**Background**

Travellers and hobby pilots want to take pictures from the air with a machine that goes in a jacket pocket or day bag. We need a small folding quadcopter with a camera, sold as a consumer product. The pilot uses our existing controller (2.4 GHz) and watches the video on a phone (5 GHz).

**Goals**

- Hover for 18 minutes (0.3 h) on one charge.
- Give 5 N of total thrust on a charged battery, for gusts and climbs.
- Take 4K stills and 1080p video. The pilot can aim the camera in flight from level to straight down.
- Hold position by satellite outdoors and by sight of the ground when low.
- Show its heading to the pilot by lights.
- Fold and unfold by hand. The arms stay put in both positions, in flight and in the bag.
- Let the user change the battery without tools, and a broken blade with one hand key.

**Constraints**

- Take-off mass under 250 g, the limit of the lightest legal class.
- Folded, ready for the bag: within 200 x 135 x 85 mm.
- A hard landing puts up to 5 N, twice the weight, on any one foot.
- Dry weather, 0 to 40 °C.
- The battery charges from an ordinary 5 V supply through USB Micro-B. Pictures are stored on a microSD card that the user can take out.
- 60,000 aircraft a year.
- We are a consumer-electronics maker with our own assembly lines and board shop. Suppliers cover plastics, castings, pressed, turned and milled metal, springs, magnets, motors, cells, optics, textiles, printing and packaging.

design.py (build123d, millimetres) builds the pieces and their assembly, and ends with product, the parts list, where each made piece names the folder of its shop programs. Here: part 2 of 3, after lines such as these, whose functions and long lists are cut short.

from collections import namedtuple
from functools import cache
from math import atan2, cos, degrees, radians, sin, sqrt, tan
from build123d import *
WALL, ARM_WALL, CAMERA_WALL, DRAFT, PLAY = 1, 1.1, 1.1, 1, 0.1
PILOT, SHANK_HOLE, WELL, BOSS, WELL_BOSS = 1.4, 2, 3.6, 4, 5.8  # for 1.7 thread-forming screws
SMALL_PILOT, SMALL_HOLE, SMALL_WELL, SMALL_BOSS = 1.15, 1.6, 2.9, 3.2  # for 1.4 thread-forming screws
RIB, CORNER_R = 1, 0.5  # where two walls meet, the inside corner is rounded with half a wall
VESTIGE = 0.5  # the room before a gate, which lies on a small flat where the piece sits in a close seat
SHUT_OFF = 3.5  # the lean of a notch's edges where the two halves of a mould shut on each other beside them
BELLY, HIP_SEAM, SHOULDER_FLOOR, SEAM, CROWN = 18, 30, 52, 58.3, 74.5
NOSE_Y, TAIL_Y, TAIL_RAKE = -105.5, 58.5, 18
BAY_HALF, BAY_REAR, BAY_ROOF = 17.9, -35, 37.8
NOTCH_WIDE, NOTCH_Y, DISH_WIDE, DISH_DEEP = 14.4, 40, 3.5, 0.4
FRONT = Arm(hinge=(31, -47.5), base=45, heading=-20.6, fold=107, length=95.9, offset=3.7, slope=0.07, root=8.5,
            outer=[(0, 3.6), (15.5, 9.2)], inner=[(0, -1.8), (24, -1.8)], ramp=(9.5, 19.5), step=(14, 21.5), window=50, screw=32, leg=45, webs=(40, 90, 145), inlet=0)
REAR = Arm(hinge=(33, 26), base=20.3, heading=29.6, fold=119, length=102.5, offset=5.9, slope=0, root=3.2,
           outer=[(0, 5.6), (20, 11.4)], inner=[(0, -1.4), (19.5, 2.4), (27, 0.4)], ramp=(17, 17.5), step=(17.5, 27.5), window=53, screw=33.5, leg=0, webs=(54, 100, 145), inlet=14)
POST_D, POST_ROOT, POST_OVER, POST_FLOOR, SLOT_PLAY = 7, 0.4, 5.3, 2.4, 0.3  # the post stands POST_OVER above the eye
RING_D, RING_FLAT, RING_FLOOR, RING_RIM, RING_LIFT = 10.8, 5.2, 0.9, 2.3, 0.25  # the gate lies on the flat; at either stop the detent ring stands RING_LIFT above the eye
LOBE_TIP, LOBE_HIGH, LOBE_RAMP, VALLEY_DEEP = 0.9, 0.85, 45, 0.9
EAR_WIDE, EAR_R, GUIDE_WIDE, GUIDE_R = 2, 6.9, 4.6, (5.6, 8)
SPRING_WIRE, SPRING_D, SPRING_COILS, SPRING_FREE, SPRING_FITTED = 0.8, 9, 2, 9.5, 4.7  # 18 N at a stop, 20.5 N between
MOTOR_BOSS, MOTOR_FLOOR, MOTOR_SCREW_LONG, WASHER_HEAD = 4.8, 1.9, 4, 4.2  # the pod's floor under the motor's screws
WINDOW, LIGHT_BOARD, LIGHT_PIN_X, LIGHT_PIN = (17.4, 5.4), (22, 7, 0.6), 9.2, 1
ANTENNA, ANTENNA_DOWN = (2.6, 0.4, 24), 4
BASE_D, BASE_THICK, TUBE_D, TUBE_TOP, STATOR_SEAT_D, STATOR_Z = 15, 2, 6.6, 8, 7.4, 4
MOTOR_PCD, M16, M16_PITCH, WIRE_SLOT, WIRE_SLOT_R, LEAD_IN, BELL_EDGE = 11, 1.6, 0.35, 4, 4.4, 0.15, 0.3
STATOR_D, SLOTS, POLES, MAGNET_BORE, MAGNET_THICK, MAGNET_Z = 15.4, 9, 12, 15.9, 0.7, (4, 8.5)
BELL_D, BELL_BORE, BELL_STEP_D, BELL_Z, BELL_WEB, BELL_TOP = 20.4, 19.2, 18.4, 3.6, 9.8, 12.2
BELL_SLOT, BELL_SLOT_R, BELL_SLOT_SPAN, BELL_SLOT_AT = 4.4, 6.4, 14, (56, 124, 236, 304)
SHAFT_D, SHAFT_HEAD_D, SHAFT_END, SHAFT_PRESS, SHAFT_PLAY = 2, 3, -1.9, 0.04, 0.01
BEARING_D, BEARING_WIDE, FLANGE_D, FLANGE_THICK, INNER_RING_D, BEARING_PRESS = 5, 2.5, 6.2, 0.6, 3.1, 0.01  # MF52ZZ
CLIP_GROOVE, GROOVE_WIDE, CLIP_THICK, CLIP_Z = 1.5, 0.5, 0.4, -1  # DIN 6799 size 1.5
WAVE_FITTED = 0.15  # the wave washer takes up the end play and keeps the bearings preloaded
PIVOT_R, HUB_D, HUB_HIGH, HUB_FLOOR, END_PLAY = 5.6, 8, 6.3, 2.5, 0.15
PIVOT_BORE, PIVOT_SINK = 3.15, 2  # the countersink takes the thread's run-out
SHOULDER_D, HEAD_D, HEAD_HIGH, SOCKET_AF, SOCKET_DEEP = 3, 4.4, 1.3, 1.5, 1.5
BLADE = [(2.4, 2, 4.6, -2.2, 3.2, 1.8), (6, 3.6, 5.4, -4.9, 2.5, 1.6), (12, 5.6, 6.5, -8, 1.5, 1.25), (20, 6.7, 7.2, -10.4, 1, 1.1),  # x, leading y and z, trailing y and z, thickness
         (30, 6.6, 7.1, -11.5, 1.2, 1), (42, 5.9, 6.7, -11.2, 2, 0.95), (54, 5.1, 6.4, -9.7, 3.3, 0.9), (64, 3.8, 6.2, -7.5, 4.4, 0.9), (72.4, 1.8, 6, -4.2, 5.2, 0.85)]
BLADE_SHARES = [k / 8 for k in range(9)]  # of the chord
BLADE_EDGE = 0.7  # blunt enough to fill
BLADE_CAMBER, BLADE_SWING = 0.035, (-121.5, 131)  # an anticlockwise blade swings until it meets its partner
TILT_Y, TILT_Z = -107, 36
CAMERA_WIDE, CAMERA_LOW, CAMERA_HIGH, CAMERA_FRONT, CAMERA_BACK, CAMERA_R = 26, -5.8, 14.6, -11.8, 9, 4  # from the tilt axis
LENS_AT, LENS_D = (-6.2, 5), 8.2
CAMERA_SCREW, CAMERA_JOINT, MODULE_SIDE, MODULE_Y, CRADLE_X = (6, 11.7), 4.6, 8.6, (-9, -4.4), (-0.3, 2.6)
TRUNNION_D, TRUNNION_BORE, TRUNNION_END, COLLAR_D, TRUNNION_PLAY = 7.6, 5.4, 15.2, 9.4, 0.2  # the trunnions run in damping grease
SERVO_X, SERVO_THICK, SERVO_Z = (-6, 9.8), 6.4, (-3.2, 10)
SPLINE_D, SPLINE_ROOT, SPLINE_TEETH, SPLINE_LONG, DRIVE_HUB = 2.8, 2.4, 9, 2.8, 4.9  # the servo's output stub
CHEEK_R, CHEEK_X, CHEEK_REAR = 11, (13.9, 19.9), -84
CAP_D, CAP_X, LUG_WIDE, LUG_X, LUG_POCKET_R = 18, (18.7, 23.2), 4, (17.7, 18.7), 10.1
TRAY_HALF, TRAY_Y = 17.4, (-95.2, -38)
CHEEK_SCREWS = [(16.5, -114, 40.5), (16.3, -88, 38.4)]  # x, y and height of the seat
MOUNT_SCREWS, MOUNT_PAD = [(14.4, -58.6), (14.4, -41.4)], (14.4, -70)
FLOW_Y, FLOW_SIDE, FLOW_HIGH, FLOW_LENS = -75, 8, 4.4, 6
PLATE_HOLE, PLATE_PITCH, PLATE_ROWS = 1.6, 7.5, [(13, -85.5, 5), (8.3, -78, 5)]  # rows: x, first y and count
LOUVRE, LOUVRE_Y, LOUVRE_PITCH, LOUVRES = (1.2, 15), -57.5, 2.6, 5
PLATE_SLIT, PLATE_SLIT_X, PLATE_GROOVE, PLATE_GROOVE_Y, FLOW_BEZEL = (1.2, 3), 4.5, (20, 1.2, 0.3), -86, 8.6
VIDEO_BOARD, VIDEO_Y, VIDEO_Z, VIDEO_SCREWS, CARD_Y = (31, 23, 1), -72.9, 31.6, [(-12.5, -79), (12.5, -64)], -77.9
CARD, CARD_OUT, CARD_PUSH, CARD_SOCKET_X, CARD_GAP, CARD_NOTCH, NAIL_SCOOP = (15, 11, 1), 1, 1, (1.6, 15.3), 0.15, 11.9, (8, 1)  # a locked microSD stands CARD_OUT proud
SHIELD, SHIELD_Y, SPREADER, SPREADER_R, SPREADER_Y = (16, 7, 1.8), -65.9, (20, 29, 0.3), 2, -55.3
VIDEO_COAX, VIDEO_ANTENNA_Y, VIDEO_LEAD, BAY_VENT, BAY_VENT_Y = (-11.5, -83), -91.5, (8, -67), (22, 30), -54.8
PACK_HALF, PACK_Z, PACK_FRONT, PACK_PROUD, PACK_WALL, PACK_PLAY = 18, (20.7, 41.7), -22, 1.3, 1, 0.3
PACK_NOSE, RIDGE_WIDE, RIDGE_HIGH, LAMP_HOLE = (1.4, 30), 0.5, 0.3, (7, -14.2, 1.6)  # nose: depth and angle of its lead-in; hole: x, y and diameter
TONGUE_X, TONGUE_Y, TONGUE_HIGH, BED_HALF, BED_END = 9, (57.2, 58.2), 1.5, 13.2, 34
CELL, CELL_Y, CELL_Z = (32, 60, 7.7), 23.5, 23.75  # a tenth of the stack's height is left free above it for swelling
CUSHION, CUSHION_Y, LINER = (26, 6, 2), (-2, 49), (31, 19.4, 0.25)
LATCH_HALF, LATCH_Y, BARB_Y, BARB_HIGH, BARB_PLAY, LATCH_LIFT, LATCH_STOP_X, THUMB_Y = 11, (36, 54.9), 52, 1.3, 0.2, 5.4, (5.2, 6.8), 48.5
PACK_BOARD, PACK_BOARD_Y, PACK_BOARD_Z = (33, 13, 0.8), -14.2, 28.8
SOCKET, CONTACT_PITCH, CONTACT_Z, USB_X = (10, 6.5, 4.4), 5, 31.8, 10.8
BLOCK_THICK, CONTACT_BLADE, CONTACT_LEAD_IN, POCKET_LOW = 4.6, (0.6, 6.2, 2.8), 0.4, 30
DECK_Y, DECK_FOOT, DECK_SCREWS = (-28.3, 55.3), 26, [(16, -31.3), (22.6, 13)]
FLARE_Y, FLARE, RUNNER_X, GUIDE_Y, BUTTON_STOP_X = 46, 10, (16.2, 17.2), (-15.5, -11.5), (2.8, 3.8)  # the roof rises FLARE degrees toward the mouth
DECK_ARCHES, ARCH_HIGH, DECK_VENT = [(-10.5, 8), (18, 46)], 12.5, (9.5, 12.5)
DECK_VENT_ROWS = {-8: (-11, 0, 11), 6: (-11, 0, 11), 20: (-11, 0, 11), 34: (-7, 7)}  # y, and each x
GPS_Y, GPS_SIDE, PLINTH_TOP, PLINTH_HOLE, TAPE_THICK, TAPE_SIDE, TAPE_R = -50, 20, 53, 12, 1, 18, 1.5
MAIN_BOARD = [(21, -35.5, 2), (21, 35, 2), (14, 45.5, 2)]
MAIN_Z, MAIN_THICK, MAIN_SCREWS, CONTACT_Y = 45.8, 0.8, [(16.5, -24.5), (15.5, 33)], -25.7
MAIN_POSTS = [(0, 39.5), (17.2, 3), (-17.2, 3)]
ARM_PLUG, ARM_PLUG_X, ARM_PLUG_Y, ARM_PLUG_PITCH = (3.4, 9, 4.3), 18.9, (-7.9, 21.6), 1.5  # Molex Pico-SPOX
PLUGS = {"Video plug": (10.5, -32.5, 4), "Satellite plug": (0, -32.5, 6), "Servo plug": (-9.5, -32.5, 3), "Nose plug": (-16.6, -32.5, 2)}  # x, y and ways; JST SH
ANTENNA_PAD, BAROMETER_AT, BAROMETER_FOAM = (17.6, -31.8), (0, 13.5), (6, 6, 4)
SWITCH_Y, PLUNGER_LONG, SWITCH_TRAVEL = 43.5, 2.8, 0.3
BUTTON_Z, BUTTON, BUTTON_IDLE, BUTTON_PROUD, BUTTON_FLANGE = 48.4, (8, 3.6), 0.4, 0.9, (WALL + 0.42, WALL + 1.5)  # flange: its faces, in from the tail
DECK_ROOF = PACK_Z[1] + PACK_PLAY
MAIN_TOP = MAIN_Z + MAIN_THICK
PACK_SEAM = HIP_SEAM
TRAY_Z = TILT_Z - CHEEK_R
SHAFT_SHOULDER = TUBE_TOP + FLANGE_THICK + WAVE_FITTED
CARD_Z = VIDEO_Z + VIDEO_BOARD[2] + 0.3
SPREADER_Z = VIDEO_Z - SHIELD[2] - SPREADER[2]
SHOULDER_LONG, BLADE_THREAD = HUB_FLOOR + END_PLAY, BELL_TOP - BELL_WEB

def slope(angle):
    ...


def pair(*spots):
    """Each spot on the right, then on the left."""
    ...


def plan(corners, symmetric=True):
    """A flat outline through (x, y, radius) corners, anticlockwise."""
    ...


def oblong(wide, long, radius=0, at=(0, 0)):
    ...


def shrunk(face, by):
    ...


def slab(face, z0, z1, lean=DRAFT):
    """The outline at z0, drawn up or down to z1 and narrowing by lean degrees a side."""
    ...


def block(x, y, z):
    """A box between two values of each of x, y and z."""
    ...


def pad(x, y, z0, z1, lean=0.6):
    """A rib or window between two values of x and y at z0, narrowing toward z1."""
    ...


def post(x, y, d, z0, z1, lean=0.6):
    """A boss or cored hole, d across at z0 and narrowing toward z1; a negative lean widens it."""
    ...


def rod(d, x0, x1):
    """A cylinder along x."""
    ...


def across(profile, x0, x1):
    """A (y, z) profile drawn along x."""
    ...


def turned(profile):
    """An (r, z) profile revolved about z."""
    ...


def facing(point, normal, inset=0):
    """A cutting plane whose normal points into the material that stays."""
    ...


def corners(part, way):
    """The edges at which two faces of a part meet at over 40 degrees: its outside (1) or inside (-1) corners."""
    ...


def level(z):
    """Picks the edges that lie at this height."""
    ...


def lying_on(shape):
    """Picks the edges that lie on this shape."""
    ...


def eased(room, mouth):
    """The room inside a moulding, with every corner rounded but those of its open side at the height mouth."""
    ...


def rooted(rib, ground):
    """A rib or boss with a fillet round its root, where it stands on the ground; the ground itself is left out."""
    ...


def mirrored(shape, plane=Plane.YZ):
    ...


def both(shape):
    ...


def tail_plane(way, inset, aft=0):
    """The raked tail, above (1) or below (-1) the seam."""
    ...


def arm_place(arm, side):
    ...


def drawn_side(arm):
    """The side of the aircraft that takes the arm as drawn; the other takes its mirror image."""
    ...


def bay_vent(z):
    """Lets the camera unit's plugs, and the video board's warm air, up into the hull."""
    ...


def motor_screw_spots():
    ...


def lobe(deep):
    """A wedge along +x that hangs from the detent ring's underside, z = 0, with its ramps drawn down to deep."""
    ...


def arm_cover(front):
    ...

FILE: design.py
def make_front_left_cover():
    return arm_cover(True)


def make_front_right_cover():
    return mirrored(arm_cover(True), Plane.XZ)


def make_rear_right_cover():
    return arm_cover(False)


def make_rear_left_cover():
    return mirrored(arm_cover(False), Plane.XZ)


def make_light_window():
    with BuildPart() as window:
        with BuildSketch():
            SlotOverall(*WINDOW)
        extrude(amount=ARM_WALL + 0.01)
        with BuildSketch(Plane.XY.offset(ARM_WALL + 0.01)):  # flange, lamp pocket and pins
            RectangleRounded(LIGHT_BOARD[0], LIGHT_BOARD[1] + 0.4, 1)
            SlotOverall(WINDOW[0] - 1.8, WINDOW[1] - 1.8, mode=Mode.SUBTRACT)
        extrude(amount=ARM_WALL - 0.01)
        add([post(x, 0, LIGHT_PIN, 2 * ARM_WALL, 2 * ARM_WALL + LIGHT_BOARD[2], 0) for x in (LIGHT_PIN_X, -LIGHT_PIN_X)])
    return window.part


def make_light_board():
    with BuildPart() as board:
        with BuildSketch():
            RectangleRounded(*LIGHT_BOARD[:2], 1)
            with Locations(*pair((LIGHT_PIN_X, 0))):
                Circle(LIGHT_PIN / 2 + PLAY, mode=Mode.SUBTRACT)
        extrude(amount=LIGHT_BOARD[2])
    return board.part


def make_antenna():
    """Hangs from z = 0 with its glued face on y = 0."""
    wide, thick, long = ANTENNA
    with BuildPart() as strip:
        Box(wide, thick, long, align=(Align.CENTER, Align.MAX, Align.MAX))
    return strip.part


def make_detent_ring():
    """A cup for the spring, with two lobes below and an ear over each; greased, it lets an arm go at about 0.18 N m."""
    bore, cup, half = POST_D / 2 + PLAY, SPRING_D / 2 + PLAY, EAR_WIDE / 2
    with BuildPart() as ring:
        with PolarLocations(0, 2, 90):
            add(lobe(LOBE_HIGH))
        add(post(0, 0, RING_D, -LOBE_HIGH, 0, 0), mode=Mode.INTERSECT)
        add(post(0, 0, RING_D, 0, RING_RIM, 0))
        split(bisect_by=Plane.YZ.offset(RING_FLAT), keep=Keep.BOTTOM)
        with BuildSketch(Plane.XZ):
            Polygon((-half, 0), (half, 0), (half, RING_RIM - 0.5), (half - 0.5, RING_RIM), (0.5 - half, RING_RIM), (-half, RING_RIM - 0.5), align=None)
        extrude(amount=EAR_R, both=True)
        add(turned([(0, -LOBE_HIGH), (bore + 0.2, -LOBE_HIGH), (bore + 0.2, 0), (bore, 0.2), (bore, RING_FLOOR), (cup, RING_FLOOR), (cup, RING_RIM), (0, RING_RIM)]), mode=Mode.SUBTRACT)
    return ring.part


def make_detent_spring():
    with BuildPart() as spring:
        with BuildSketch():
            Circle(SPRING_D / 2)
            Circle(SPRING_D / 2 - SPRING_WIRE, mode=Mode.SUBTRACT)
        extrude(amount=SPRING_FITTED)
    return spring.part


# ---------------------------------------------------------------- motors and blades

def base_outline():
    """Flange, stator shoulder and bearing tube, from the underside up."""
    tube, seat, rim = TUBE_D / 2, STATOR_SEAT_D / 2, BASE_D / 2
    return [(rim, 0), (rim, BASE_THICK - 0.3), (rim - 0.3, BASE_THICK), (seat, BASE_THICK), (seat, STATOR_Z), (tube, STATOR_Z), (tube, TUBE_TOP - 0.2), (tube - 0.2, TUBE_TOP)]


def make_motor_base():
    bore = (BEARING_D - BEARING_PRESS) / 2
    with BuildPart() as base:
        add(turned([*base_outline(), (bore + LEAD_IN, TUBE_TOP), (bore, TUBE_TOP - LEAD_IN), (bore, LEAD_IN), (bore + LEAD_IN, 0)]))
        with Locations(*motor_screw_spots()):
            Hole(M16 / 2)
        with BuildSketch():  # one slot for the wires, all three for cooling air
            with PolarLocations(WIRE_SLOT_R + 4, 3, 180):
                SlotOverall(8, WIRE_SLOT)
        extrude(amount=BASE_THICK, mode=Mode.SUBTRACT)
    return base.part


def make_motor_bell():
    rim, bore, step, hole = BELL_D / 2, BELL_BORE / 2, BELL_STEP_D / 2, SHAFT_HEAD_D / 2
    with BuildPart() as bell:
        add(turned([(bore, BELL_Z), (rim, BELL_Z), (rim, BELL_TOP - BELL_EDGE), (rim - BELL_EDGE, BELL_TOP), (hole, BELL_TOP), (hole, BELL_WEB + LEAD_IN), (hole + LEAD_IN, BELL_WEB),
                    (step, BELL_WEB), (step, MAGNET_Z[1]), (bore, MAGNET_Z[1])]))
        with BuildSketch(Plane.XY.offset(BELL_WEB)):
            with PolarLocations(PIVOT_R, 2):
                Circle(M16 / 2)
            for angle in BELL_SLOT_AT:
                SlotArc(Edge.make_circle(BELL_SLOT_R, start_angle=angle - BELL_SLOT_SPAN / 2, end_angle=angle + BELL_SLOT_SPAN / 2), BELL_SLOT)
        extrude(amount=BELL_TOP - BELL_WEB, mode=Mode.SUBTRACT)
        with Locations(*pair((PIVOT_R, 0, BELL_TOP))):
            CounterSinkHole(M16 / 2, PIVOT_SINK / 2, BLADE_THREAD, 90)
    return bell.part


def shaft_profile(stock=0.0, groove=True):
    r, head, shoulder = (SHAFT_D - SHAFT_PLAY) / 2 + stock, (SHAFT_HEAD_D + SHAFT_PRESS) / 2 + stock, SHAFT_SHOULDER
    neck = [(r, CLIP_Z), (CLIP_GROOVE / 2, CLIP_Z), (CLIP_GROOVE / 2, CLIP_Z + GROOVE_WIDE), (r, CLIP_Z + GROOVE_WIDE)] * groove
    return [(0, SHAFT_END), (r - 0.2, SHAFT_END), (r, SHAFT_END + 0.2), *neck, (r, shoulder), (head, shoulder), (head, BELL_TOP - 0.3), (head - 0.2, BELL_TOP), (0, BELL_TOP)]


def make_motor_shaft():
    return turned(shaft_profile())


def make_stator():
    with BuildPart() as stator:
        with BuildSketch(Plane.XY.offset(STATOR_Z)):
            Circle(STATOR_D / 2)
            Circle(STATOR_D / 2 - 0.6, mode=Mode.SUBTRACT)
            with PolarLocations(STATOR_D / 2, SLOTS, 180 / SLOTS):
                Rectangle(3, 1.2, mode=Mode.SUBTRACT)
            Circle(TUBE_D / 2 + 1)
            with PolarLocations(5.6, SLOTS):
                Rectangle(3.6, 1.2)
            Circle(TUBE_D / 2 + 0.02, mode=Mode.SUBTRACT)
        extrude(amount=TUBE_TOP - STATOR_Z)
        with BuildPart(mode=Mode.PRIVATE) as coil:
            with BuildSketch(Plane.YZ.offset(4.5)):
                with Locations((0, (TUBE_TOP + STATOR_Z) / 2)):
                    RectangleRounded(2.8, TUBE_TOP - STATOR_Z + 2.2, 1.1)
            extrude(amount=2.3)
        with PolarLocations(0, SLOTS):
            add(coil.part)
    return stator.part


def make_magnet_ring():
    with BuildPart() as ring:
        with BuildSketch(Plane.XY.offset(MAGNET_Z[0])):
            Circle(BELL_BORE / 2 - 0.02)
            Circle(MAGNET_BORE / 2, mode=Mode.SUBTRACT)
            with PolarLocations(MAGNET_BORE / 2, POLES):
                Rectangle(2 * MAGNET_THICK, 0.8, mode=Mode.SUBTRACT)
        extrude(amount=MAGNET_Z[1] - MAGNET_Z[0])
    return ring.part


def ball_track(r, play):
    middle = FLANGE_THICK - BEARING_WIDE / 2
    return [(r, middle - 0.4 - play), (2.1 + play, middle - 0.4 - play), (2.1 + play, middle + 0.4 + play), (r, middle + 0.4 + play)]


def make_bearing_outer_ring():
    """The flange stands on z = 0, the ring below it."""
    bore, low = INNER_RING_D / 2 + 0.1, FLANGE_THICK - BEARING_WIDE
    return turned([(bore, low + 0.15), (2.1, low + 0.15), (2.1, low), (BEARING_D / 2, low), (BEARING_D / 2, 0), (FLANGE_D / 2, 0), (FLANGE_D / 2, FLANGE_THICK),
                   (2.1, FLANGE_THICK), (2.1, FLANGE_THICK - 0.15), (bore, FLANGE_THICK - 0.15), *ball_track(bore, 0.02)[::-1]])


def make_bearing_inner_ring():
    low = FLANGE_THICK - BEARING_WIDE
    return turned([(SHAFT_D / 2, low), (INNER_RING_D / 2, low), *ball_track(INNER_RING_D / 2, 0), (INNER_RING_D / 2, FLANGE_THICK), (SHAFT_D / 2, FLANGE_THICK)])


def make_shaft_clip():
    with BuildPart() as clip:
        with BuildSketch():
            Circle(2)
            Circle(CLIP_GROOVE / 2, mode=Mode.SUBTRACT)
            with Locations((2, 0)):
                Rectangle(4, 1.3, mode=Mode.SUBTRACT)
        extrude(amount=CLIP_THICK)
    return clip.part


def make_wave_washer():
    """Lies between the shaft's shoulder and the upper bearing's inner ring."""
    with BuildPart() as washer:
        with BuildSketch():
            Circle(INNER_RING_D / 2)
            Circle((SHAFT_D + PLAY) / 2, mode=Mode.SUBTRACT)
        extrude(amount=WAVE_FITTED)
    return washer.part


def blade_line(station, share, rise):
    """A point of a blade's section: share 0 is the leading edge, 1 the trailing; rise 0 is the camber line, 1 and -1 the two faces."""
    x, lead_y, lead_z, trail_y, trail_z, thick = station
    belly = sin(radians(180) * share ** 0.8) ** 0.7 if 0 < share < 1 else 0
    z = lead_z + (trail_z - lead_z) * share + 4 * BLADE_CAMBER * (lead_y - trail_y) * share * (1 - share)
    return Vector(x, lead_y + (trail_y - lead_y) * share, z + rise * (BLADE_EDGE + (thick - BLADE_EDGE) * belly) / 2)


def blade_section(station):
    upper, lower = ([blade_line(station, share, rise) for share in BLADE_SHARES] for rise in (1, -1))
    return Face(Wire([Edge.make_spline(upper, parameters=BLADE_SHARES), Edge.make_line(upper[-1], lower[-1]),
                      Edge.make_spline(lower[::-1], parameters=BLADE_SHARES), Edge.make_line(lower[0], upper[0])]))


def hub_bore():
    return turned([(0, 0), (PIVOT_BORE / 2, 0), (PIVOT_BORE / 2, HUB_FLOOR), (HEAD_D / 2 + 0.15, HUB_FLOOR), (HEAD_D / 2 + 0.18, HUB_HIGH - 1.6),
                   (HUB_D / 2 - 1, HUB_HIGH - 1.6), (HUB_D / 2 - 0.9, HUB_HIGH), (0, HUB_HIGH)])


@cache
def make_anticlockwise_blade():
    with BuildPart() as blade:
        loft([blade_section(station) for station in BLADE])
        add(post(0, 0, HUB_D, 0, HUB_HIGH, 0))
        add(hub_bore(), mode=Mode.SUBTRACT)
    return blade.part


def make_clockwise_blade():
    return mirrored(make_anticlockwise_blade(), Plane.XZ)


def blade_screw_profile(thread_d=M16):
    return [(0, -BLADE_THREAD), (thread_d / 2 - 0.15, -BLADE_THREAD), (thread_d / 2, 0.2 - BLADE_THREAD), (thread_d / 2, 0), (SHOULDER_D / 2, 0), (SHOULDER_D / 2, SHOULDER_LONG),
            (HEAD_D / 2, SHOULDER_LONG), (HEAD_D / 2, SHOULDER_LONG + HEAD_HIGH - 0.3), (HEAD_D / 2 - 0.3, SHOULDER_LONG + HEAD_HIGH), (0, SHOULDER_LONG + HEAD_HIGH)]


def make_blade_screw():
    """Its shoulder stands on z = 0; hexagon socket 1.5."""
    with BuildPart() as screw:
        add(turned(blade_screw_profile()))
        with BuildSketch(Plane.XY.offset(SHOULDER_LONG + HEAD_HIGH)):
            RegularPolygon(SOCKET_AF / 2, 6, major_radius=False)
        extrude(amount=-SOCKET_DEEP, mode=Mode.SUBTRACT)
    return screw.part


def pan_screw(d, long, head, high, point):
    with BuildPart() as screw:
        add(turned([(0, -long), (point[0] / 2, -long), (d / 2, point[1] - long), (d / 2, 0), (head / 2, 0), (head / 2, 0.58 * high), (0.34 * head, high), (0, high)]))
        with BuildSketch(Plane.XY.offset(high)):
            Rectangle(0.55 * head, 0.4)
            Rectangle(0.4, 0.55 * head)
        extrude(amount=-0.5 * high, mode=Mode.SUBTRACT)
    return screw.part


def make_main_board_screw():
    """Its point stays inside the deck's boss, clear of the battery below."""
    return pan_screw(1.7, 4, 3.2, 1.4, (0.3, 1.36))


def make_short_screw():
    return pan_screw(1.7, 5, 3.2, 1.4, (0.3, 1.36))


def make_long_screw():
    return pan_screw(1.7, 8, 3.2, 1.4, (0.3, 1.36))


def make_small_screw():
    return pan_screw(1.4, 5, 2.7, 1.15, (0.3, 1.12))


def make_cheek_screw():
    return pan_screw(1.4, 8, 2.7, 1.15, (0.3, 1.12))


def make_motor_screw():
    """Driven to 0.03 N m, its flange presses the pod's floor with 8 MPa."""
    with BuildPart() as screw:
        add([pan_screw(M16, MOTOR_SCREW_LONG, 3, 1.2, (1.2, 0.2)), post(0, 0, WASHER_HEAD, 0, 0.3, 0)])
    return screw.part

# ---------------------------------------------------------------- camera and yoke

def yoke_skin(way, inset):
    """The lower (-1) or upper (1) half of both cheeks, with the tray or its lid."""
    r, rear = CHEEK_R - inset, CHEEK_REAR - inset
    with BuildPart() as cheek:
        with BuildSketch(Plane.YZ):
            with Locations((TILT_Y, TILT_Z)):
                Circle(r)
            if way < 0:
                Polygon((TILT_Y, TILT_Z), (TILT_Y, TILT_Z - r), (rear, TILT_Z - r), (rear, TILT_Z), align=None)
            else:
                Polygon((TILT_Y, TILT_Z), (rear, TILT_Z), (rear, TILT_Z + 2 - inset), (TILT_Y + 7 - inset / 3, TILT_Z + r), (TILT_Y, TILT_Z + r), align=None)
        extrude(amount=25)
        add(pad((CHEEK_X[0] + inset, CHEEK_X[1] - inset), (TILT_Y - 15, rear - 0.01), TILT_Z, TILT_Z + way * 12, 0.6), mode=Mode.INTERSECT)
    with BuildPart() as skin:
        add(both(cheek.part))
        outline = oblong(2 * (TRAY_HALF - inset), TRAY_Y[1] - TRAY_Y[0] - 2 * inset, 2 - inset, (0, sum(TRAY_Y) / 2))
        if way < 0:
            add(slab(outline, TILT_Z, TRAY_Z + inset))
        elif not inset:
            add(slab(outline, TILT_Z, TILT_Z + WALL, 0))
    return skin.part


def cheek_bores():
    """Trunnion bearings, and the seats of the caps with a pocket for each lug."""
    with BuildPart() as bores:
        with Locations((0, TILT_Y, TILT_Z)):
            add([rod(TRUNNION_D + TRUNNION_PLAY, CHEEK_X[0] - 1, CHEEK_X[0] + 2), rod(CAP_D + 2 * PLAY, CAP_X[0] - 0.05, CHEEK_X[1] + 1)])
            add(rod(2 * LUG_POCKET_R, LUG_X[0] - 0.05, LUG_X[1] + 0.05) & lug_room())
    return both(bores.part)


def lug_room():
    """No wider than a lug, so that the servo has no lost motion."""
    return block((0, 30), (-LUG_WIDE / 2, LUG_WIDE / 2), (-20, 20))


def lug_seats(way):
    return both(block((LUG_X[0] - 1.1, CHEEK_X[1] - 0.6), (TILT_Y - 3.2, TILT_Y + 3.2), (TILT_Z + way * 8.2, TILT_Z + way * CHEEK_R)))


def plate_holes():
    """The pattern of the belly plate: round holes down each side, louvre slots behind the flow camera, a groove ahead of it and two slits in the rear edge."""
    spots = pair(*[(x, y + PLATE_PITCH * k) for x, y, count in PLATE_ROWS for k in range(count)])
    louvres = [oblong(*LOUVRE, LOUVRE[0] / 2, (LOUVRE_PITCH * (k - LOUVRES // 2), LOUVRE_Y)) for k in range(LOUVRES)]
    slits = [oblong(PLATE_SLIT[0], 2 * PLATE_SLIT[1], PLATE_SLIT[0] / 2, at) for at in pair((PLATE_SLIT_X, TRAY_Y[1]))]
    groove = slab(oblong(*PLATE_GROOVE[:2], PLATE_GROOVE[1], (0, PLATE_GROOVE_Y)), TRAY_Z, TRAY_Z + PLATE_GROOVE[2], 0)
    return [post(x, y, PLATE_HOLE, TRAY_Z, TRAY_Z + WALL, 0) for x, y in spots] + [slab(face, TRAY_Z, TRAY_Z + WALL, 0) for face in louvres + slits] + [groove]


def card_slot():
    """The notch in the tray's wall, with a lead-in on its sill."""
    y, sill = (CARD_Y - CARD_NOTCH / 2, CARD_Y + CARD_NOTCH / 2), CARD_Z - CARD_GAP
    with BuildPart() as slot:
        add(pad((TRAY_HALF - 3, TRAY_HALF + 0.6), y, TILT_Z, sill - 0.6, SHUT_OFF))
        add(split(block((0, 30), (-100, 0), (TRAY_Z, sill)), facing((TRAY_HALF - 0.5, 0, sill), (-0.8, 0, -1)), mode=Mode.PRIVATE), mode=Mode.SUBTRACT)
    return slot.part


def card_lip():
    """Hangs from the lid into that notch, and leaves a slot in line with the socket's mouth."""
    low, half = CARD_Z + CARD[2] + CARD_GAP, CARD_NOTCH / 2 - PLAY
    with BuildPart() as lip:
        add(pad((CARD_SOCKET_X[1] + PLAY, TRAY_HALF), (CARD_Y - half, CARD_Y + half), TILT_Z, low, SHUT_OFF))
        split(bisect_by=facing((TRAY_HALF - 0.5, 0, low), (-1, 0, 1)))
    return lip.part


def nail_scoop():
    wide, deep = NAIL_SCOOP
    return slab(oblong(4 * deep, wide, 1.5 * deep, (TRAY_HALF + deep, CARD_Y)), CARD_Z, BAY_ROOF, 0)


@cache
def make_camera_tray():
    floor = TRAY_Z + WALL
    flow_frame = slab(oblong(FLOW_SIDE + 2.2, FLOW_SIDE + 2.2, 1, (0, FLOW_Y)), floor + 2.5, TRAY_Z, 0)
    with BuildPart() as inside:
        (_, front_y, _), (rear_x, rear_y, _) = CHEEK_SCREWS
        add(both(pad(CHEEK_X, (TILT_Y - CHEEK_R, front_y + 2), TILT_Z, TRAY_Z, -0.6)))
        add([post(x, y, SMALL_BOSS, TILT_Z, TRAY_Z, -0.6) for x, y in pair((rear_x, rear_y))])
        add(both(pad((rear_x, CHEEK_X[1]), (rear_y - RIB / 2, rear_y + RIB / 2), TILT_Z, TRAY_Z, -0.5)))
        add([post(x, y, BOSS + 0.4, TILT_Z, TRAY_Z, -0.6) for x, y in pair(*MOUNT_SCREWS)])
        add([post(x, y, SMALL_BOSS, VIDEO_Z, TRAY_Z, -0.6) for x, y in VIDEO_SCREWS])
        add(flow_frame)
        add(slab(oblong(FLOW_SIDE + 0.2, FLOW_SIDE + 0.2, 0, (0, FLOW_Y)), floor + 2.5, floor, 0), mode=Mode.SUBTRACT)
        add([post(x, y, 2, SPREADER_Z, TRAY_Z, -0.6) for x, y in pair((SPREADER[0] / 2 - 2, SPREADER_Y + SPREADER[1] / 2 - 2))])
        add(slab(oblong(PLATE_GROOVE[0] + 1.6, PLATE_GROOVE[1] + 1.6, 1, (0, PLATE_GROOVE_Y)), TRAY_Z, floor + PLATE_GROOVE[2], 0))
        add(lug_seats(-1))
        add(yoke_skin(-1, WALL / 2), mode=Mode.INTERSECT)
    with BuildPart() as tray:
        add(yoke_skin(-1, 0))
        fillet(corners(tray.part, -1).filter_by(lambda e: e.center().Y < CHEEK_REAR - 1), CORNER_R)
        add(eased(yoke_skin(-1, WALL), TILT_Z), mode=Mode.SUBTRACT)
        add(inside.part)
        fillet(corners(tray.part, -1).filter_by(level(floor)).filter_by(lying_on(flow_frame.shell())), CORNER_R)
        with BuildSketch(Plane.XY.offset(TRAY_Z)):  # the raised frame and bezel round the flow camera
            with Locations((0, FLOW_Y - 1)):
                RectangleRounded(13.4, 14, 2)
                RectangleRounded(11.4, 12, 1, mode=Mode.SUBTRACT)
            with Locations((0, FLOW_Y)):
                Circle(FLOW_BEZEL / 2)
        extrude(amount=-0.4)
        add([*cheek_bores(), *plate_holes(), card_slot(), post(0, FLOW_Y, FLOW_LENS + 0.4, TRAY_Z - 1, floor, 0)], mode=Mode.SUBTRACT)
        add([post(x, y, SMALL_PILOT, TILT_Z, seat - 8.8 if y < TILT_Y else floor + 0.5, 0.5) for x, y, seat in pair(*CHEEK_SCREWS)], mode=Mode.SUBTRACT)
        add([post(x, y, PILOT, TILT_Z, floor + 0.3, 0.5) for x, y in pair(*MOUNT_SCREWS)], mode=Mode.SUBTRACT)
        add([post(x, y, SMALL_PILOT, VIDEO_Z, floor + 0.3) for x, y in VIDEO_SCREWS], mode=Mode.SUBTRACT)
    return tray.part


def yoke_wells():
    return [post(x, y, SMALL_WELL, seat, seat + 8, -0.6) for x, y, seat in pair(*CHEEK_SCREWS)]


@cache
def make_yoke_top():
    with BuildPart() as inside:
        (_, front_y, _), (_, rear_y, _) = CHEEK_SCREWS
        add(both(pad(CHEEK_X, (TILT_Y - CHEEK_R, front_y + 2.6), TILT_Z, TILT_Z + CHEEK_R, -0.6)))
        add(both(pad(CHEEK_X, (rear_y - 2.7, CHEEK_REAR), TILT_Z, TILT_Z + CHEEK_R, -0.6)))
        add(lug_seats(1))
        add(yoke_skin(1, WALL / 2), mode=Mode.INTERSECT)
    with BuildPart() as lid:
        add(yoke_skin(1, 0))
        add(yoke_skin(1, WALL), mode=Mode.SUBTRACT)
        add(inside.part)
        add([post(x, y, BOSS + 1, TILT_Z + WALL, BAY_ROOF, 0) for x, y in pair(*MOUNT_SCREWS)])
        add([post(x, y, 3, TILT_Z + WALL, BAY_ROOF, 0) for x, y in pair(MOUNT_PAD)])  # they pass a knock from below to the hull's front wall
        add(card_lip())
        add([*cheek_bores(), *yoke_wells(), nail_scoop()], mode=Mode.SUBTRACT)
        add([post(x, y, SMALL_HOLE, seat, TILT_Z, -0.6) for x, y, seat in pair(*CHEEK_SCREWS)], mode=Mode.SUBTRACT)
        add([post(x, y, SHANK_HOLE, TILT_Z, BAY_ROOF, 0) for x, y in pair(*MOUNT_SCREWS)], mode=Mode.SUBTRACT)
        add(bay_vent(TILT_Z), mode=Mode.SUBTRACT)
    return lid.part


def spline(play, z0, z1):
    """The servo's toothed output stub, along z."""
    corners = [Vector((d + play) / 2, 0).rotate(Axis.Z, (k + share) * 360 / SPLINE_TEETH) for k in range(SPLINE_TEETH)
               for d, share in ((SPLINE_ROOT, -0.35), (SPLINE_D, -0.15), (SPLINE_D, 0.15), (SPLINE_ROOT, 0.35))]
    return slab(Face(Wire.make_polygon(corners)), z0, z1, 0)


def cheek_cap(driven):
    """Along z, which is the product's x. The lugs lie on x."""
    r, (low, high) = CAP_D / 2, CAP_X
    with BuildPart() as cap:
        add(turned([(r - CAMERA_WALL, low), (r, low), (r - 0.04, high - 0.9), (r - 1.2, high), (0, high), (0, high - CAMERA_WALL), (r - CAMERA_WALL - 0.5, high - CAMERA_WALL), (r - CAMERA_WALL - 0.04, high - CAMERA_WALL - 0.4)]))
        lug = turned([(r - CAMERA_WALL, LUG_X[0]), (CHEEK_R - WALL - 0.1, LUG_X[0]), (CHEEK_R - WALL - 0.1, low), (r - CAMERA_WALL, low)])
        add(lug & block((-12, LUG_POCKET_R - VESTIGE), (-LUG_WIDE / 2, LUG_WIDE / 2), (0, 30)))
        if driven:  # the hub reaches through the trunnion and takes the place of the servo's horn
            mouth, floor = SERVO_X[1] + 0.3, SERVO_X[1] + SPLINE_LONG + 0.3
            add(post(0, 0, DRIVE_HUB, mouth, high - 0.5, -0.5))
            add([spline(0.02, mouth, floor), post(0, 0, SPLINE_D + 0.4, mouth, mouth + 0.5, 45), post(0, 0, SPLINE_ROOT - PLAY, floor, high - CAMERA_WALL, 0.5)], mode=Mode.SUBTRACT)
    return cap.part


def make_cheek_cap():
    return cheek_cap(False)


def make_drive_cap():
    return cheek_cap(True)


def camera_skin(way, inset):
    """The front (-1) or rear (1) half of the housing, about the tilt axis."""
    end = (CAMERA_BACK if way > 0 else -CAMERA_FRONT) - inset
    outline = oblong(CAMERA_WIDE - 2 * inset, CAMERA_HIGH - CAMERA_LOW - 2 * inset, CAMERA_R - inset, (0, -way * (CAMERA_HIGH + CAMERA_LOW) / 2))
    with BuildPart() as half:
        add(slab(outline, 0, end, 0.8))
        chamfer(half.faces().sort_by(Axis.Z)[-1].edges(), 1.1 - inset / 2)
    return half.part.rotate(Axis.X, -90 * way)


def along_y(shape):
    """Turns a shape drawn on (x, z, -y) into place."""
    return shape.rotate(Axis.X, 90)


def camera_half(way):
    with BuildPart() as half:
        add(camera_skin(way, 0))
        for side in (1, -1):
            add([rod(COLLAR_D, side * 10, side * (CHEEK_X[0] - 1.5 * PLAY)), rod(TRUNNION_D, side * 12, side * TRUNNION_END)])
        add(block((-20, 20), (0, -way * 10), (-10, 10)), mode=Mode.SUBTRACT)
        add([camera_skin(way, CAMERA_WALL), rod(TRUNNION_BORE, -20, 20)], mode=Mode.SUBTRACT)
    return half.part


def servo_room():
    return block((SERVO_X[0] - PLAY, SERVO_X[1] + PLAY), (-(SERVO_THICK + PLAY) / 2, (SERVO_THICK + PLAY) / 2), (SERVO_Z[0] - PLAY, SERVO_Z[1] + PLAY))


def servo_cradle(way):
    """Two ribs that the servo lies in, and in the rear half a stop at each of its ends."""
    half = 0.65
    ribs = [along_y(pad((x - half, x + half), (CAMERA_LOW, CAMERA_HIGH), -way * 1.5, -way * 12, -0.5)) for x in CRADLE_X]
    if way > 0:
        left, right = SERVO_X[0] - 1.5 * PLAY, SERVO_X[1] + 1.5 * PLAY
        ribs += [along_y(pad(x, z, -0.5, -12, -0.5)) for x, z in (((left - 2 * half, left), (4, 8)), ((right, CAMERA_WIDE / 2), (7 - half, 7 + half)))]
    return [(rib & camera_skin(way, CAMERA_WALL / 2)) - servo_room() for rib in ribs]


@cache
def make_camera_front():
    face = -CAMERA_FRONT
    with BuildPart() as front:
        add(camera_half(-1))
        add(along_y(slab(oblong(CAMERA_WIDE - 2.2, CAMERA_HIGH - CAMERA_LOW - 2.2, 3, (0, (CAMERA_HIGH + CAMERA_LOW) / 2)), face - 0.9, face - CAMERA_WALL - 0.4, 0)) & camera_skin(-1, CAMERA_WALL / 2))
        add(servo_cradle(-1))
        for x, z in pair(CAMERA_SCREW):  # bosses, each tied to the roof
            add(along_y(post(x, z, SMALL_BOSS, -CAMERA_JOINT, face - 1, -0.5)))
            add(along_y(pad((x - 1.4, x + 1.4), (z, CAMERA_HIGH), 0, face, -0.6)) & camera_skin(-1, CAMERA_WALL / 2))
        (x, z), half = LENS_AT, MODULE_SIDE / 2 + CAMERA_WALL
        add(along_y(pad((-CAMERA_WIDE / 2, x + half), (z - half, z + half), -MODULE_Y[0] - 2, face, -0.6)) & camera_skin(-1, CAMERA_WALL / 2))  # the module's pocket
        add(along_y(slab(oblong(MODULE_SIDE + 2 * PLAY, MODULE_SIDE + 2 * PLAY, 0, LENS_AT), -MODULE_Y[0], -MODULE_Y[0] - 2, 0)), mode=Mode.SUBTRACT)
        add(along_y(slab(oblong(CAMERA_WIDE - 3.6, CAMERA_HIGH - CAMERA_LOW - 3.6, 2.6, (0, (CAMERA_HIGH + CAMERA_LOW) / 2)), face, face - 0.4, 20)), mode=Mode.SUBTRACT)
        add(along_y(post(*LENS_AT, LENS_D + 2 * PLAY, -MODULE_Y[0], face, 0)), mode=Mode.SUBTRACT)
        add([along_y(post(x, z, SMALL_PILOT, -CAMERA_JOINT, 0.4)) for x, z in pair(CAMERA_SCREW)], mode=Mode.SUBTRACT)
    return front.part


def camera_wells():
    return [along_y(post(x, z, SMALL_WELL, -CAMERA_JOINT - CAMERA_WALL, -CAMERA_BACK, -0.6)) for x, z in pair(CAMERA_SCREW)]


@cache
def make_camera_back():
    with BuildPart() as back:
        add(camera_half(1))
        add(servo_cradle(1))
        add([along_y(post(x, z, SMALL_WELL + 2.1, -CAMERA_JOINT, -CAMERA_BACK, -0.6)) & camera_skin(1, CAMERA_WALL / 2) for x, z in pair(CAMERA_SCREW)])
        add(camera_wells(), mode=Mode.SUBTRACT)
        add([along_y(post(x, z, SMALL_HOLE, -CAMERA_JOINT, -CAMERA_BACK, 0)) for x, z in pair(CAMERA_SCREW)], mode=Mode.SUBTRACT)
    return back.part


def make_camera_module():
    x, z = LENS_AT
    face = -CAMERA_FRONT - 0.2
    with BuildPart() as module:
        add(slab(oblong(MODULE_SIDE, MODULE_SIDE, 0, LENS_AT), -MODULE_Y[1], -MODULE_Y[0], 0))
        add(post(x, z, LENS_D, -MODULE_Y[0], face, 0))
        add(post(x, z, 3, face, face - 0.6, 50), mode=Mode.SUBTRACT)
    with BuildPart() as placed:
        add(along_y(module.part))
    return placed.part


def make_servo_case():
    with BuildPart() as case:
        add(block(SERVO_X, (-SERVO_THICK / 2, SERVO_THICK / 2), SERVO_Z))
        fillet(case.edges().filter_by(Axis.Y), 0.8)
        add(rod(SPLINE_D + 0.06, SERVO_X[1] - 4, SERVO_X[1]), mode=Mode.SUBTRACT)
    return case.part


def make_servo_output():
    """Along z, which is the product's x."""
    with BuildPart() as output:
        add([post(0, 0, SPLINE_D, SERVO_X[1] - 3.95, SERVO_X[1] + 0.2, 0), spline(0, SERVO_X[1], SERVO_X[1] + SPLINE_LONG)])
    return output.part


def make_flow_camera():
    with BuildPart() as module:
        add([block((-FLOW_SIDE / 2, FLOW_SIDE / 2), (-FLOW_SIDE / 2, FLOW_SIDE / 2), (0, FLOW_HIGH)), post(0, 0, FLOW_LENS, 0, -0.9, 0)])
        add(post(0, 0, 2.6, -0.9, -0.4, 50), mode=Mode.SUBTRACT)
    return module.part


def make_video_board():
    wide, long, thick = VIDEO_BOARD
    with BuildPart() as board:
        add(slab(oblong(wide, long, 1), 0, thick, 0))
        add([post(x, y - VIDEO_Y, SMALL_HOLE, 0, thick, 0) for x, y in VIDEO_SCREWS], mode=Mode.SUBTRACT)
        y, z, half = CARD_Y - VIDEO_Y, CARD_Z - VIDEO_Z, CARD[1] / 2 + 0.05
        add(block(CARD_SOCKET_X, (y - 6.2, y + 6.2), (thick, thick + 1.7)))  # push-push microSD socket, with a flared mouth
        add(block((TRAY_HALF + CARD_OUT - CARD_PUSH - CARD[0], wide), (y - half, y + half), (z - 0.05, z + CARD[2] + 0.05)), mode=Mode.SUBTRACT)
        with BuildSketch(Plane.YZ.offset(CARD_SOCKET_X[1])):
            with Locations((y, z + CARD[2] / 2)):
                Rectangle(2 * half + 0.4, CARD[2] + 0.5)
        extrude(amount=-0.35, taper=30, mode=Mode.SUBTRACT)
        add(slab(oblong(*SHIELD[:2], 0, (0, SHIELD_Y - VIDEO_Y)), 0, -SHIELD[2], 0))  # the shield over radio and encoder
        add(block((-7, 0), (-5, 2), (thick, thick + 1)))  # memory
        add(post(VIDEO_COAX[0], VIDEO_COAX[1] - VIDEO_Y, 2, thick, thick + 1.2, 0))  # the antenna's socket
    return board.part


def make_heat_spreader():
    """Stuck to the video board's shield with thermal tape, it lies in the air between louvres and vent."""
    return slab(oblong(*SPREADER[:2], SPREADER_R), 0, SPREADER[2], 0)


def make_memory_card():  # microSD
    return slab(oblong(*CARD[:2], 0.8), 0, CARD[2], 0)


# ---------------------------------------------------------------- deck, boards and battery

def deck_skin(inset):
    """The battery tunnel, whose roof flares toward the mouth, and the plinth of the satellite module ahead of it."""
    half, front, top = PACK_HALF + PACK_PLAY + WALL + 0.25 - inset, DECK_Y[0] - 0.25 + inset, DECK_ROOF + WALL - inset
    with BuildPart() as skin:
        add(slab(oblong(2 * half, 100, 2 - inset, (0, front + 50)), DECK_FOOT, top + 5))
        add(across([(-40, top), (FLARE_Y, top), (FLARE_Y + 27, top + 27 * slope(FLARE)), (FLARE_Y + 27, top + 9), (-40, top + 9)], -30, 30), mode=Mode.SUBTRACT)
        add(slab(oblong(GPS_SIDE + 3 - 2 * inset, GPS_SIDE + 3 - 2 * inset, 2 - inset, (0, GPS_Y)), DECK_ROOF, PLINTH_TOP - inset))
    return skin.part


def deck_ends():
    """The tunnel's rear edge, below and under the raked tail."""
    return [facing((0, DECK_Y[1], DECK_FOOT), (0, -1, -slope(SHUT_OFF))), tail_plane(1, WALL + 0.65)]


def deck_arches():
    """Openings in the tunnel's front wall, under the plinth's plate, and in its sides."""
    half = GPS_SIDE / 2 + 2.6 + (DECK_ROOF - DECK_FOOT) * slope(SHUT_OFF)
    sides = [pad((-PACK_HALF - 3, PACK_HALF + 3), y, DECK_FOOT, DECK_FOOT + ARCH_HIGH, 5) for y in DECK_ARCHES]
    return [pad((-half, half), (GPS_Y - half, DECK_Y[0] + 2.8), DECK_FOOT, DECK_ROOF, SHUT_OFF), *sides]


def deck_windows():
    vents = [oblong(*DECK_VENT, 2, (x, y)) for y, row in DECK_VENT_ROWS.items() for x in row]
    return [*(slab(face, DECK_ROOF, DECK_ROOF + WALL, 0) for face in vents), post(0, GPS_Y, PLINTH_HOLE, PLINTH_TOP - WALL, PLINTH_TOP, 0)]


def contact_pocket(wider):
    """The room of the contact block, or with a wall the sleeve round it."""
    return slab(oblong(SOCKET[0] + PLAY + 2 * wider, BLOCK_THICK + PLAY + 2 * wider, wider, (0, CONTACT_Y)), POCKET_LOW, DECK_ROOF + WALL, -0.5)


def blade_way():
    half = CONTACT_PITCH / 2 + CONTACT_BLADE[0] + 0.3
    return pad((-half, half), (CONTACT_Y, CONTACT_Y + BLOCK_THICK / 2 + CONTACT_BLADE[1] + 0.4), POCKET_LOW, DECK_ROOF + WALL, -SHUT_OFF)


def pack_guides():
    """They centre the pack's nose within PLAY before the blades meet, and hold the pack down on the rails."""
    (straight, end), top, low = GUIDE_Y, DECK_ROOF + 0.3, PACK_Z[1] + PLAY
    with BuildPart() as cheek:
        for z in (DECK_FOOT, top):
            x = PACK_HALF + PLAY + (PACK_SEAM - z) * slope(DRAFT)
            with BuildSketch(Plane.XY.offset(z)):
                Polygon((x, PACK_FRONT - 1), (x + 0.8, PACK_FRONT - 1), (x + 0.8, end), (x + 0.5, end), (x, straight), align=None)
        loft(ruled=True)
    runner = across([(PACK_FRONT - 1, low), (FLARE_Y - 3, low), (FLARE_Y, top), (PACK_FRONT - 1, top)], *RUNNER_X)
    return [*both(cheek.part), *both(runner)]


def button_stops():
    """The button's flange lands on them as the switch bottoms."""
    with BuildPart() as rib:
        add(pad(BUTTON_STOP_X, (MAIN_BOARD[-1][1] + 0.7, TAIL_Y), BUTTON_Z + 1, DECK_ROOF + WALL, -0.5))
        split(bisect_by=tail_plane(1, BUTTON_FLANGE[1], -BUTTON_IDLE - SWITCH_TRAVEL))
    return both(rib.part)


@cache
def make_deck():
    roof = DECK_ROOF + WALL
    stop = pad((-PACK_HALF - 0.7, PACK_HALF + 0.7), (PACK_FRONT - RIB - 0.15, PACK_FRONT - 0.15), POCKET_LOW + 5, DECK_ROOF + 0.3, -0.5)  # it stops the battery and braces the sleeve
    with BuildPart() as deck:
        add(deck_skin(0))
        add(block((-GPS_SIDE / 2 - 2.5, GPS_SIDE / 2 + 2.5), (GPS_Y - GPS_SIDE / 2 - 2.5, DECK_Y[0] + 0.6), (DECK_ROOF, roof)))
        fillet(corners(deck.part, -1).filter_by(level(roof)), CORNER_R)
        rear_x, rear_y = DECK_SCREWS[1]
        for x, y in pair(DECK_SCREWS[0]):
            add(slab(oblong(4.4, 8.4, 2, (x, y + 2.1)), DECK_FOOT, DECK_FOOT + WALL, 0))
        add(both(slab(oblong(9, 4.4, 2, (rear_x - 2.3, rear_y)), DECK_FOOT, DECK_FOOT + WALL, 0)))
        fillet(corners(deck.part, -1).filter_by(level(DECK_FOOT + WALL)), CORNER_R)
        add(button_stops())
        fillet(corners(deck.part, -1).filter_by(lambda e: e.center().Y > FLARE_Y and e.length > 2 * RIB), CORNER_R)
        add([*(eased(room, room.bounding_box().min.Z) for room in deck_skin(WALL).solids()), *deck_arches()], mode=Mode.SUBTRACT)
        for end in deck_ends():
            split(bisect_by=end)
        add(stop)
        fillet(corners(deck.part, -1).filter_by(lying_on(stop)), CORNER_R)
        add([*pack_guides(), rooted(contact_pocket(WALL), block((-20, 20), (-40, 0), (DECK_ROOF + 0.02, roof + 1)))])
        add([contact_pocket(0), blade_way()], mode=Mode.SUBTRACT)
        add([post(x, y, BOSS, MAIN_Z, roof, -0.6) for x, y in pair(*MAIN_SCREWS)])
        add([post(x, y, 3, MAIN_Z, roof, -0.6) for x, y in MAIN_POSTS])
        add(deck_windows(), mode=Mode.SUBTRACT)
        add([post(x, y, PILOT, MAIN_Z, DECK_ROOF) for x, y in pair(*MAIN_SCREWS)], mode=Mode.SUBTRACT)
        add([post(x, y, SHANK_HOLE, DECK_FOOT, DECK_FOOT + WALL, 0) for x, y in pair(*DECK_SCREWS)], mode=Mode.SUBTRACT)
    return deck.part


def make_main_board():
    with BuildPart() as board:
        with BuildSketch():
            add(plan(MAIN_BOARD))
            with Locations(*pair(*MAIN_SCREWS)):
                Circle(SHANK_HOLE / 2, mode=Mode.SUBTRACT)
        extrude(amount=MAIN_THICK)
    return board.part


def make_contact_block():
    """Stands in the deck's sleeve, with the main board's underside at z = 0; its two blades point to the tail."""
    z, half, (thick, long, high) = CONTACT_Z - MAIN_Z, BLOCK_THICK / 2, CONTACT_BLADE
    with BuildPart() as contacts:
        add(block((-SOCKET[0] / 2, SOCKET[0] / 2), (-half, half), (z - 2.6, 0)))
        chamfer(contacts.faces().sort_by(Axis.Z)[0].edges(), CONTACT_LEAD_IN)
        add([block((x - thick / 2, x + thick / 2), (half, half + long), (z - high / 2, z + high / 2)) for x in (CONTACT_PITCH / 2, -CONTACT_PITCH / 2)])
        chamfer(contacts.edges().group_by(Axis.Y)[-1], thick / 3)
    return contacts.part


def make_arm_plug():
    """The upright socket with its keyed plug in it, along y."""
    thick, long, high = ARM_PLUG
    with BuildPart() as plug:
        add([slab(oblong(thick, long), 0, high, 0), slab(oblong(thick - 0.9, long - 0.6), high, high + 1, 0)])
    return plug.part


def signal_plug(ways):
    """JST SH, 1.0 pitch: the upright socket with its keyed plug in it."""
    with BuildPart() as plug:
        add([block((-ways / 2 - 1, ways / 2 + 1), (-1.45, 1.45), (0, 4.25)), block((-ways / 2 - 0.5, ways / 2 + 0.5), (-1.2, 0.9), (4.25, 6.3))])
    return plug.part


def make_video_plug():
    return signal_plug(PLUGS["Video plug"][2])


def make_satellite_plug():
    return signal_plug(PLUGS["Satellite plug"][2])


def make_servo_plug():
    return signal_plug(PLUGS["Servo plug"][2])


def make_nose_plug():
    return signal_plug(PLUGS["Nose plug"][2])


def make_switch_body():
    with BuildPart() as body:
        add(block((-2.3, 2.3), (-1.75, 1.75), (0, 3.5)))
        add(along_y(post(0, BUTTON_Z - MAIN_TOP, 2.1, -1.75, -0.45, 0)), mode=Mode.SUBTRACT)
    return body.part


def make_switch_plunger():
    with BuildPart() as plunger:
        add(along_y(post(0, BUTTON_Z - MAIN_TOP, 2, -0.45 - SWITCH_TRAVEL, -PLUNGER_LONG, 0)))
    return plunger.part


def make_foam_tape():
    with BuildPart() as tape:
        with BuildSketch():
            RectangleRounded(TAPE_SIDE, TAPE_SIDE, TAPE_R)
        extrude(amount=TAPE_THICK)
    return tape.part


def make_cell_cushion():
    """Lies across an end of the upper cell, where it swells least."""
    return slab(oblong(*CUSHION[:2], TAPE_R), 0, CUSHION[2], 0)


def make_cell_liner():
    """Shuts the latch's well off from the lower cell."""
    return slab(oblong(*LINER[:2], TAPE_R), 0, LINER[2], 0)


def make_barometer_foam():
    """Open-cell foam, pressed down over the sensor; it keeps draught and light from its port."""
    return slab(oblong(*BAROMETER_FOAM[:2], TAPE_R), 0, BAROMETER_FOAM[2], 0)


def make_satellite_module():
    with BuildPart() as module:
        add([slab(oblong(GPS_SIDE - 2, GPS_SIDE - 2, 0.5), 0, 1.8, 0), slab(oblong(GPS_SIDE, GPS_SIDE, 1), 1.8, 2.6, 0)])
        add([slab(oblong(18, 18, 1.5), 2.6, 4.6, 0), post(1.5, 0, 2, 4.6, 5.1, 20)])  # the ceramic patch and its feed
    return module.part


def pack_skin(way, inset):
    """The lower (-1) or upper (1) half of the battery's case."""
    outline = oblong(2 * (PACK_HALF - inset), 100, 2 - inset, (0, PACK_FRONT + inset + 50))
    with BuildPart() as skin:
        add(slab(outline, PACK_SEAM, PACK_Z[way > 0] - way * inset))
        split(bisect_by=tail_plane(way, inset, PACK_PROUD))
        deep, angle = PACK_NOSE
        split(bisect_by=facing((0, PACK_FRONT, PACK_Z[way > 0] - way * deep), (0, slope(angle), -way), inset))
    return skin.part


def cell_bed(inset):
    """The floor rises to a flat bed for the cells; inset by a wall, this is the hollow under it."""
    front = CELL_Y - CELL[1] / 2 - RIB - PLAY
    return pad((inset - BED_HALF, BED_HALF - inset), (front + inset, BED_END - inset), PACK_Z[0] + (PACK_WALL - inset) / 2, CELL_Z - inset, DRAFT)


def latch_stops():
    """Two fingers of the upper half, behind the cells, on which the latch's tip lands."""
    rear = CELL_Y + CELL[1] / 2 + 0.35
    return both(pad(LATCH_STOP_X, (rear, rear + 1.9), CELL_Z - LINER[2], PACK_Z[1], -0.5) - (block((0, 30), (0, 70), (PACK_SEAM + 1, 50)) - pack_skin(1, PACK_WALL / 2)))


def weld_ridge():
    """The energy director on the upper half's rim, as moulded; it melts into the lower half's."""
    rim, lean = plan([(PACK_HALF, PACK_FRONT, 2), (PACK_HALF, TAIL_Y + PACK_PROUD, 0)]), 35
    with BuildPart() as ridge:
        add(slab(shrunk(rim, (PACK_WALL - RIDGE_WIDE) / 2), PACK_SEAM, PACK_SEAM - RIDGE_HIGH, lean))
        add(slab(shrunk(rim, (PACK_WALL + RIDGE_WIDE) / 2), PACK_SEAM, PACK_SEAM - RIDGE_HIGH, -lean), mode=Mode.SUBTRACT)
        add(block((-SOCKET[0] / 2 - 0.5, USB_X + 4.4), (PACK_FRONT - 1, PACK_FRONT + 2), (0, PACK_SEAM)), mode=Mode.SUBTRACT)
    return ridge.part


def pack_ports(way):
    """Notches for the power socket and for USB Micro-B in the front wall."""
    top, y = PACK_BOARD_Z + PACK_BOARD[2], (PACK_FRONT - 1, PACK_FRONT + PACK_WALL + 0.4)
    return [pad((x - wide / 2, x + wide / 2), y, PACK_SEAM, top + high if way > 0 else top - PLAY, SHUT_OFF) for x, wide, high in ((0, SOCKET[0] + 0.7, SOCKET[2] + PLAY), (USB_X, 8.3, 2.9))]


def pack_ribs(way):
    """Seats of the board, and in the lower half the ledges of the liner."""
    skin, inner = PACK_Z[way > 0] - way * PACK_WALL / 2, PACK_HALF - PACK_WALL - PLAY
    board, front = PACK_BOARD_Z + PACK_BOARD[2] * (way > 0), CELL_Y - CELL[1] / 2 - PLAY
    ribs = [pad((15.6, PACK_HALF - 0.7), (y, y + RIB), board, skin, -0.5) for y in (PACK_BOARD_Y - 3, PACK_BOARD_Y + 3)]
    if way > 0:  # one more rib laps the front tongue
        ribs += [pad((TONGUE_X, PACK_HALF - 0.7), (front - 2 * RIB - 1.5 * PLAY, front - RIB - 1.5 * PLAY), PACK_SEAM + 0.9, skin, -0.5)]
        return [half for rib in ribs for half in both(rib - block((inner, 30), (-30, 60), (0, PACK_SEAM)))]
    ribs += [block((BED_HALF - RIB, BED_HALF + 0.2), (BED_END - 0.5, BED_END + LINER[1]), (CELL_Z - LINER[2], skin))]
    tongues = [(front - RIB - PLAY, front - PLAY), TONGUE_Y]  # they rise over the seam and locate the upper half for welding
    ribs += [pad((TONGUE_X, PACK_HALF - 0.7), (y0, y1 + 0.8 * (y0 > CELL_Y)), PACK_SEAM, skin, -0.5) for y0, y1 in tongues]
    ribs = [rib & pack_skin(way, PACK_WALL / 2) for rib in ribs] + [pad((TONGUE_X, inner), y, PACK_SEAM, PACK_SEAM + TONGUE_HIGH) for y in tongues]
    return [half for rib in ribs for half in both(rib)]

def latch_slot():
    with BuildPart() as slot:
        with BuildSketch(Plane.XY.offset(PACK_Z[0])):
            add(oblong(2 * LATCH_HALF + 2, LATCH_Y[1] + 1 - LATCH_Y[0], 0, (0, (sum(LATCH_Y) + 1) / 2)))
            add(oblong(2 * LATCH_HALF, 2 * (LATCH_Y[1] - LATCH_Y[0]), 1, (0, LATCH_Y[0])), mode=Mode.SUBTRACT)
        extrude(amount=PACK_WALL)
    return slot.part


def thumb_pad(inset):
    return slab(oblong(NOTCH_WIDE - 2.4 - 2 * inset, 10 - 2 * inset, 3.5 - inset, (0, THUMB_Y)), PACK_Z[0] + inset, BELLY + 0.6 + inset, 5)


@cache
def make_battery_bottom():
    low = PACK_Z[0]
    with BuildPart() as case:
        add([pack_skin(-1, 0), thumb_pad(0)])
        add([eased(pack_skin(-1, PACK_WALL), PACK_SEAM), eased(thumb_pad(PACK_WALL), low + PACK_WALL), latch_slot()], mode=Mode.SUBTRACT)
        add(cell_bed(0))
        fillet(corners(case.part, -1).filter_by(lying_on(cell_bed(0))), CORNER_R)
        add(pack_ribs(-1))
        add(eased(cell_bed(PACK_WALL), low), mode=Mode.SUBTRACT)
        add(both(across([(BARB_Y - 4.5, low), (BARB_Y - 0.8, low - BARB_HIGH), (BARB_Y, low - BARB_HIGH), (BARB_Y, low)], NOTCH_WIDE / 2 + 0.6, LATCH_HALF - 0.4)))
        add(pack_ports(-1), mode=Mode.SUBTRACT)
    return case.part


@cache
def make_battery_top():
    with BuildPart() as case:
        add(pack_skin(1, 0))
        add(eased(pack_skin(1, PACK_WALL), PACK_SEAM), mode=Mode.SUBTRACT)
        add([*pack_ribs(1), *latch_stops(), weld_ridge()])
        add([*pack_ports(1), post(*LAMP_HOLE, PACK_Z[1] - PACK_WALL, PACK_Z[1], 0)], mode=Mode.SUBTRACT)
    return case.part


def make_cell():
    with BuildPart() as cell:
        add(block((-CELL[0] / 2, CELL[0] / 2), (-CELL[1] / 2, CELL[1] / 2), (0, CELL[2])))
        fillet(cell.edges().filter_by(Axis.Y), 1.5)
    return cell.part


def make_battery_board():
    with BuildPart() as board:
        with BuildSketch():
            RectangleRounded(*PACK_BOARD[:2], 1)
        extrude(amount=PACK_BOARD[2])
    return board.part


def make_power_socket():
    """Stands on the battery's board; its mouth is at y = 0."""
    z = CONTACT_Z - PACK_BOARD_Z - PACK_BOARD[2]
    with BuildPart() as socket:
        add(block((-SOCKET[0] / 2, SOCKET[0] / 2), (0, SOCKET[1]), (0, SOCKET[2])))
        add([block((x - 0.4, x + 0.4), (0, 5.3), (z - 1.7, z + 1.7)) for x in (CONTACT_PITCH / 2, -CONTACT_PITCH / 2)], mode=Mode.SUBTRACT)
        with BuildSketch(Plane.XZ):
            with Locations(*pair((CONTACT_PITCH / 2, z))):
                Rectangle(0.8 + 2 * CONTACT_LEAD_IN, 3.8)
        extrude(amount=-2 * CONTACT_LEAD_IN, taper=28, mode=Mode.SUBTRACT)
    return socket.part


def make_usb_socket():
    """USB Micro-B; its mouth is at y = 0."""
    with BuildPart() as socket:
        add(block((-3.75, 3.75), (0, 5.6), (0, 2.5)))
        add(block((-3.45, 3.45), (0, 3.5), (0.3, 2.15)), mode=Mode.SUBTRACT)
        add(block((-2.5, 2.5), (0.8, 3.5), (1.25, 1.85)))
    return socket.part


# ---------------------------------------------------------------- places

CORNERS = {"front right": (FRONT, 1), "front left": (FRONT, -1), "rear right": (REAR, 1), "rear left": (REAR, -1)}
FLIP = Location((0, 0, 0), (180, 0, 0))
TILT = Location((0, TILT_Y, TILT_Z))


def hand(corner):
    """1 where the arm is as drawn and its rotor turns anticlockwise, -1 for the mirror image."""
    arm, side = CORNERS[corner]
    return side * drawn_side(arm)


def on_arm(corner, x=0, y=0, z=0):
    return arm_place(*CORNERS[corner]) * Location((x, hand(corner) * y, z))
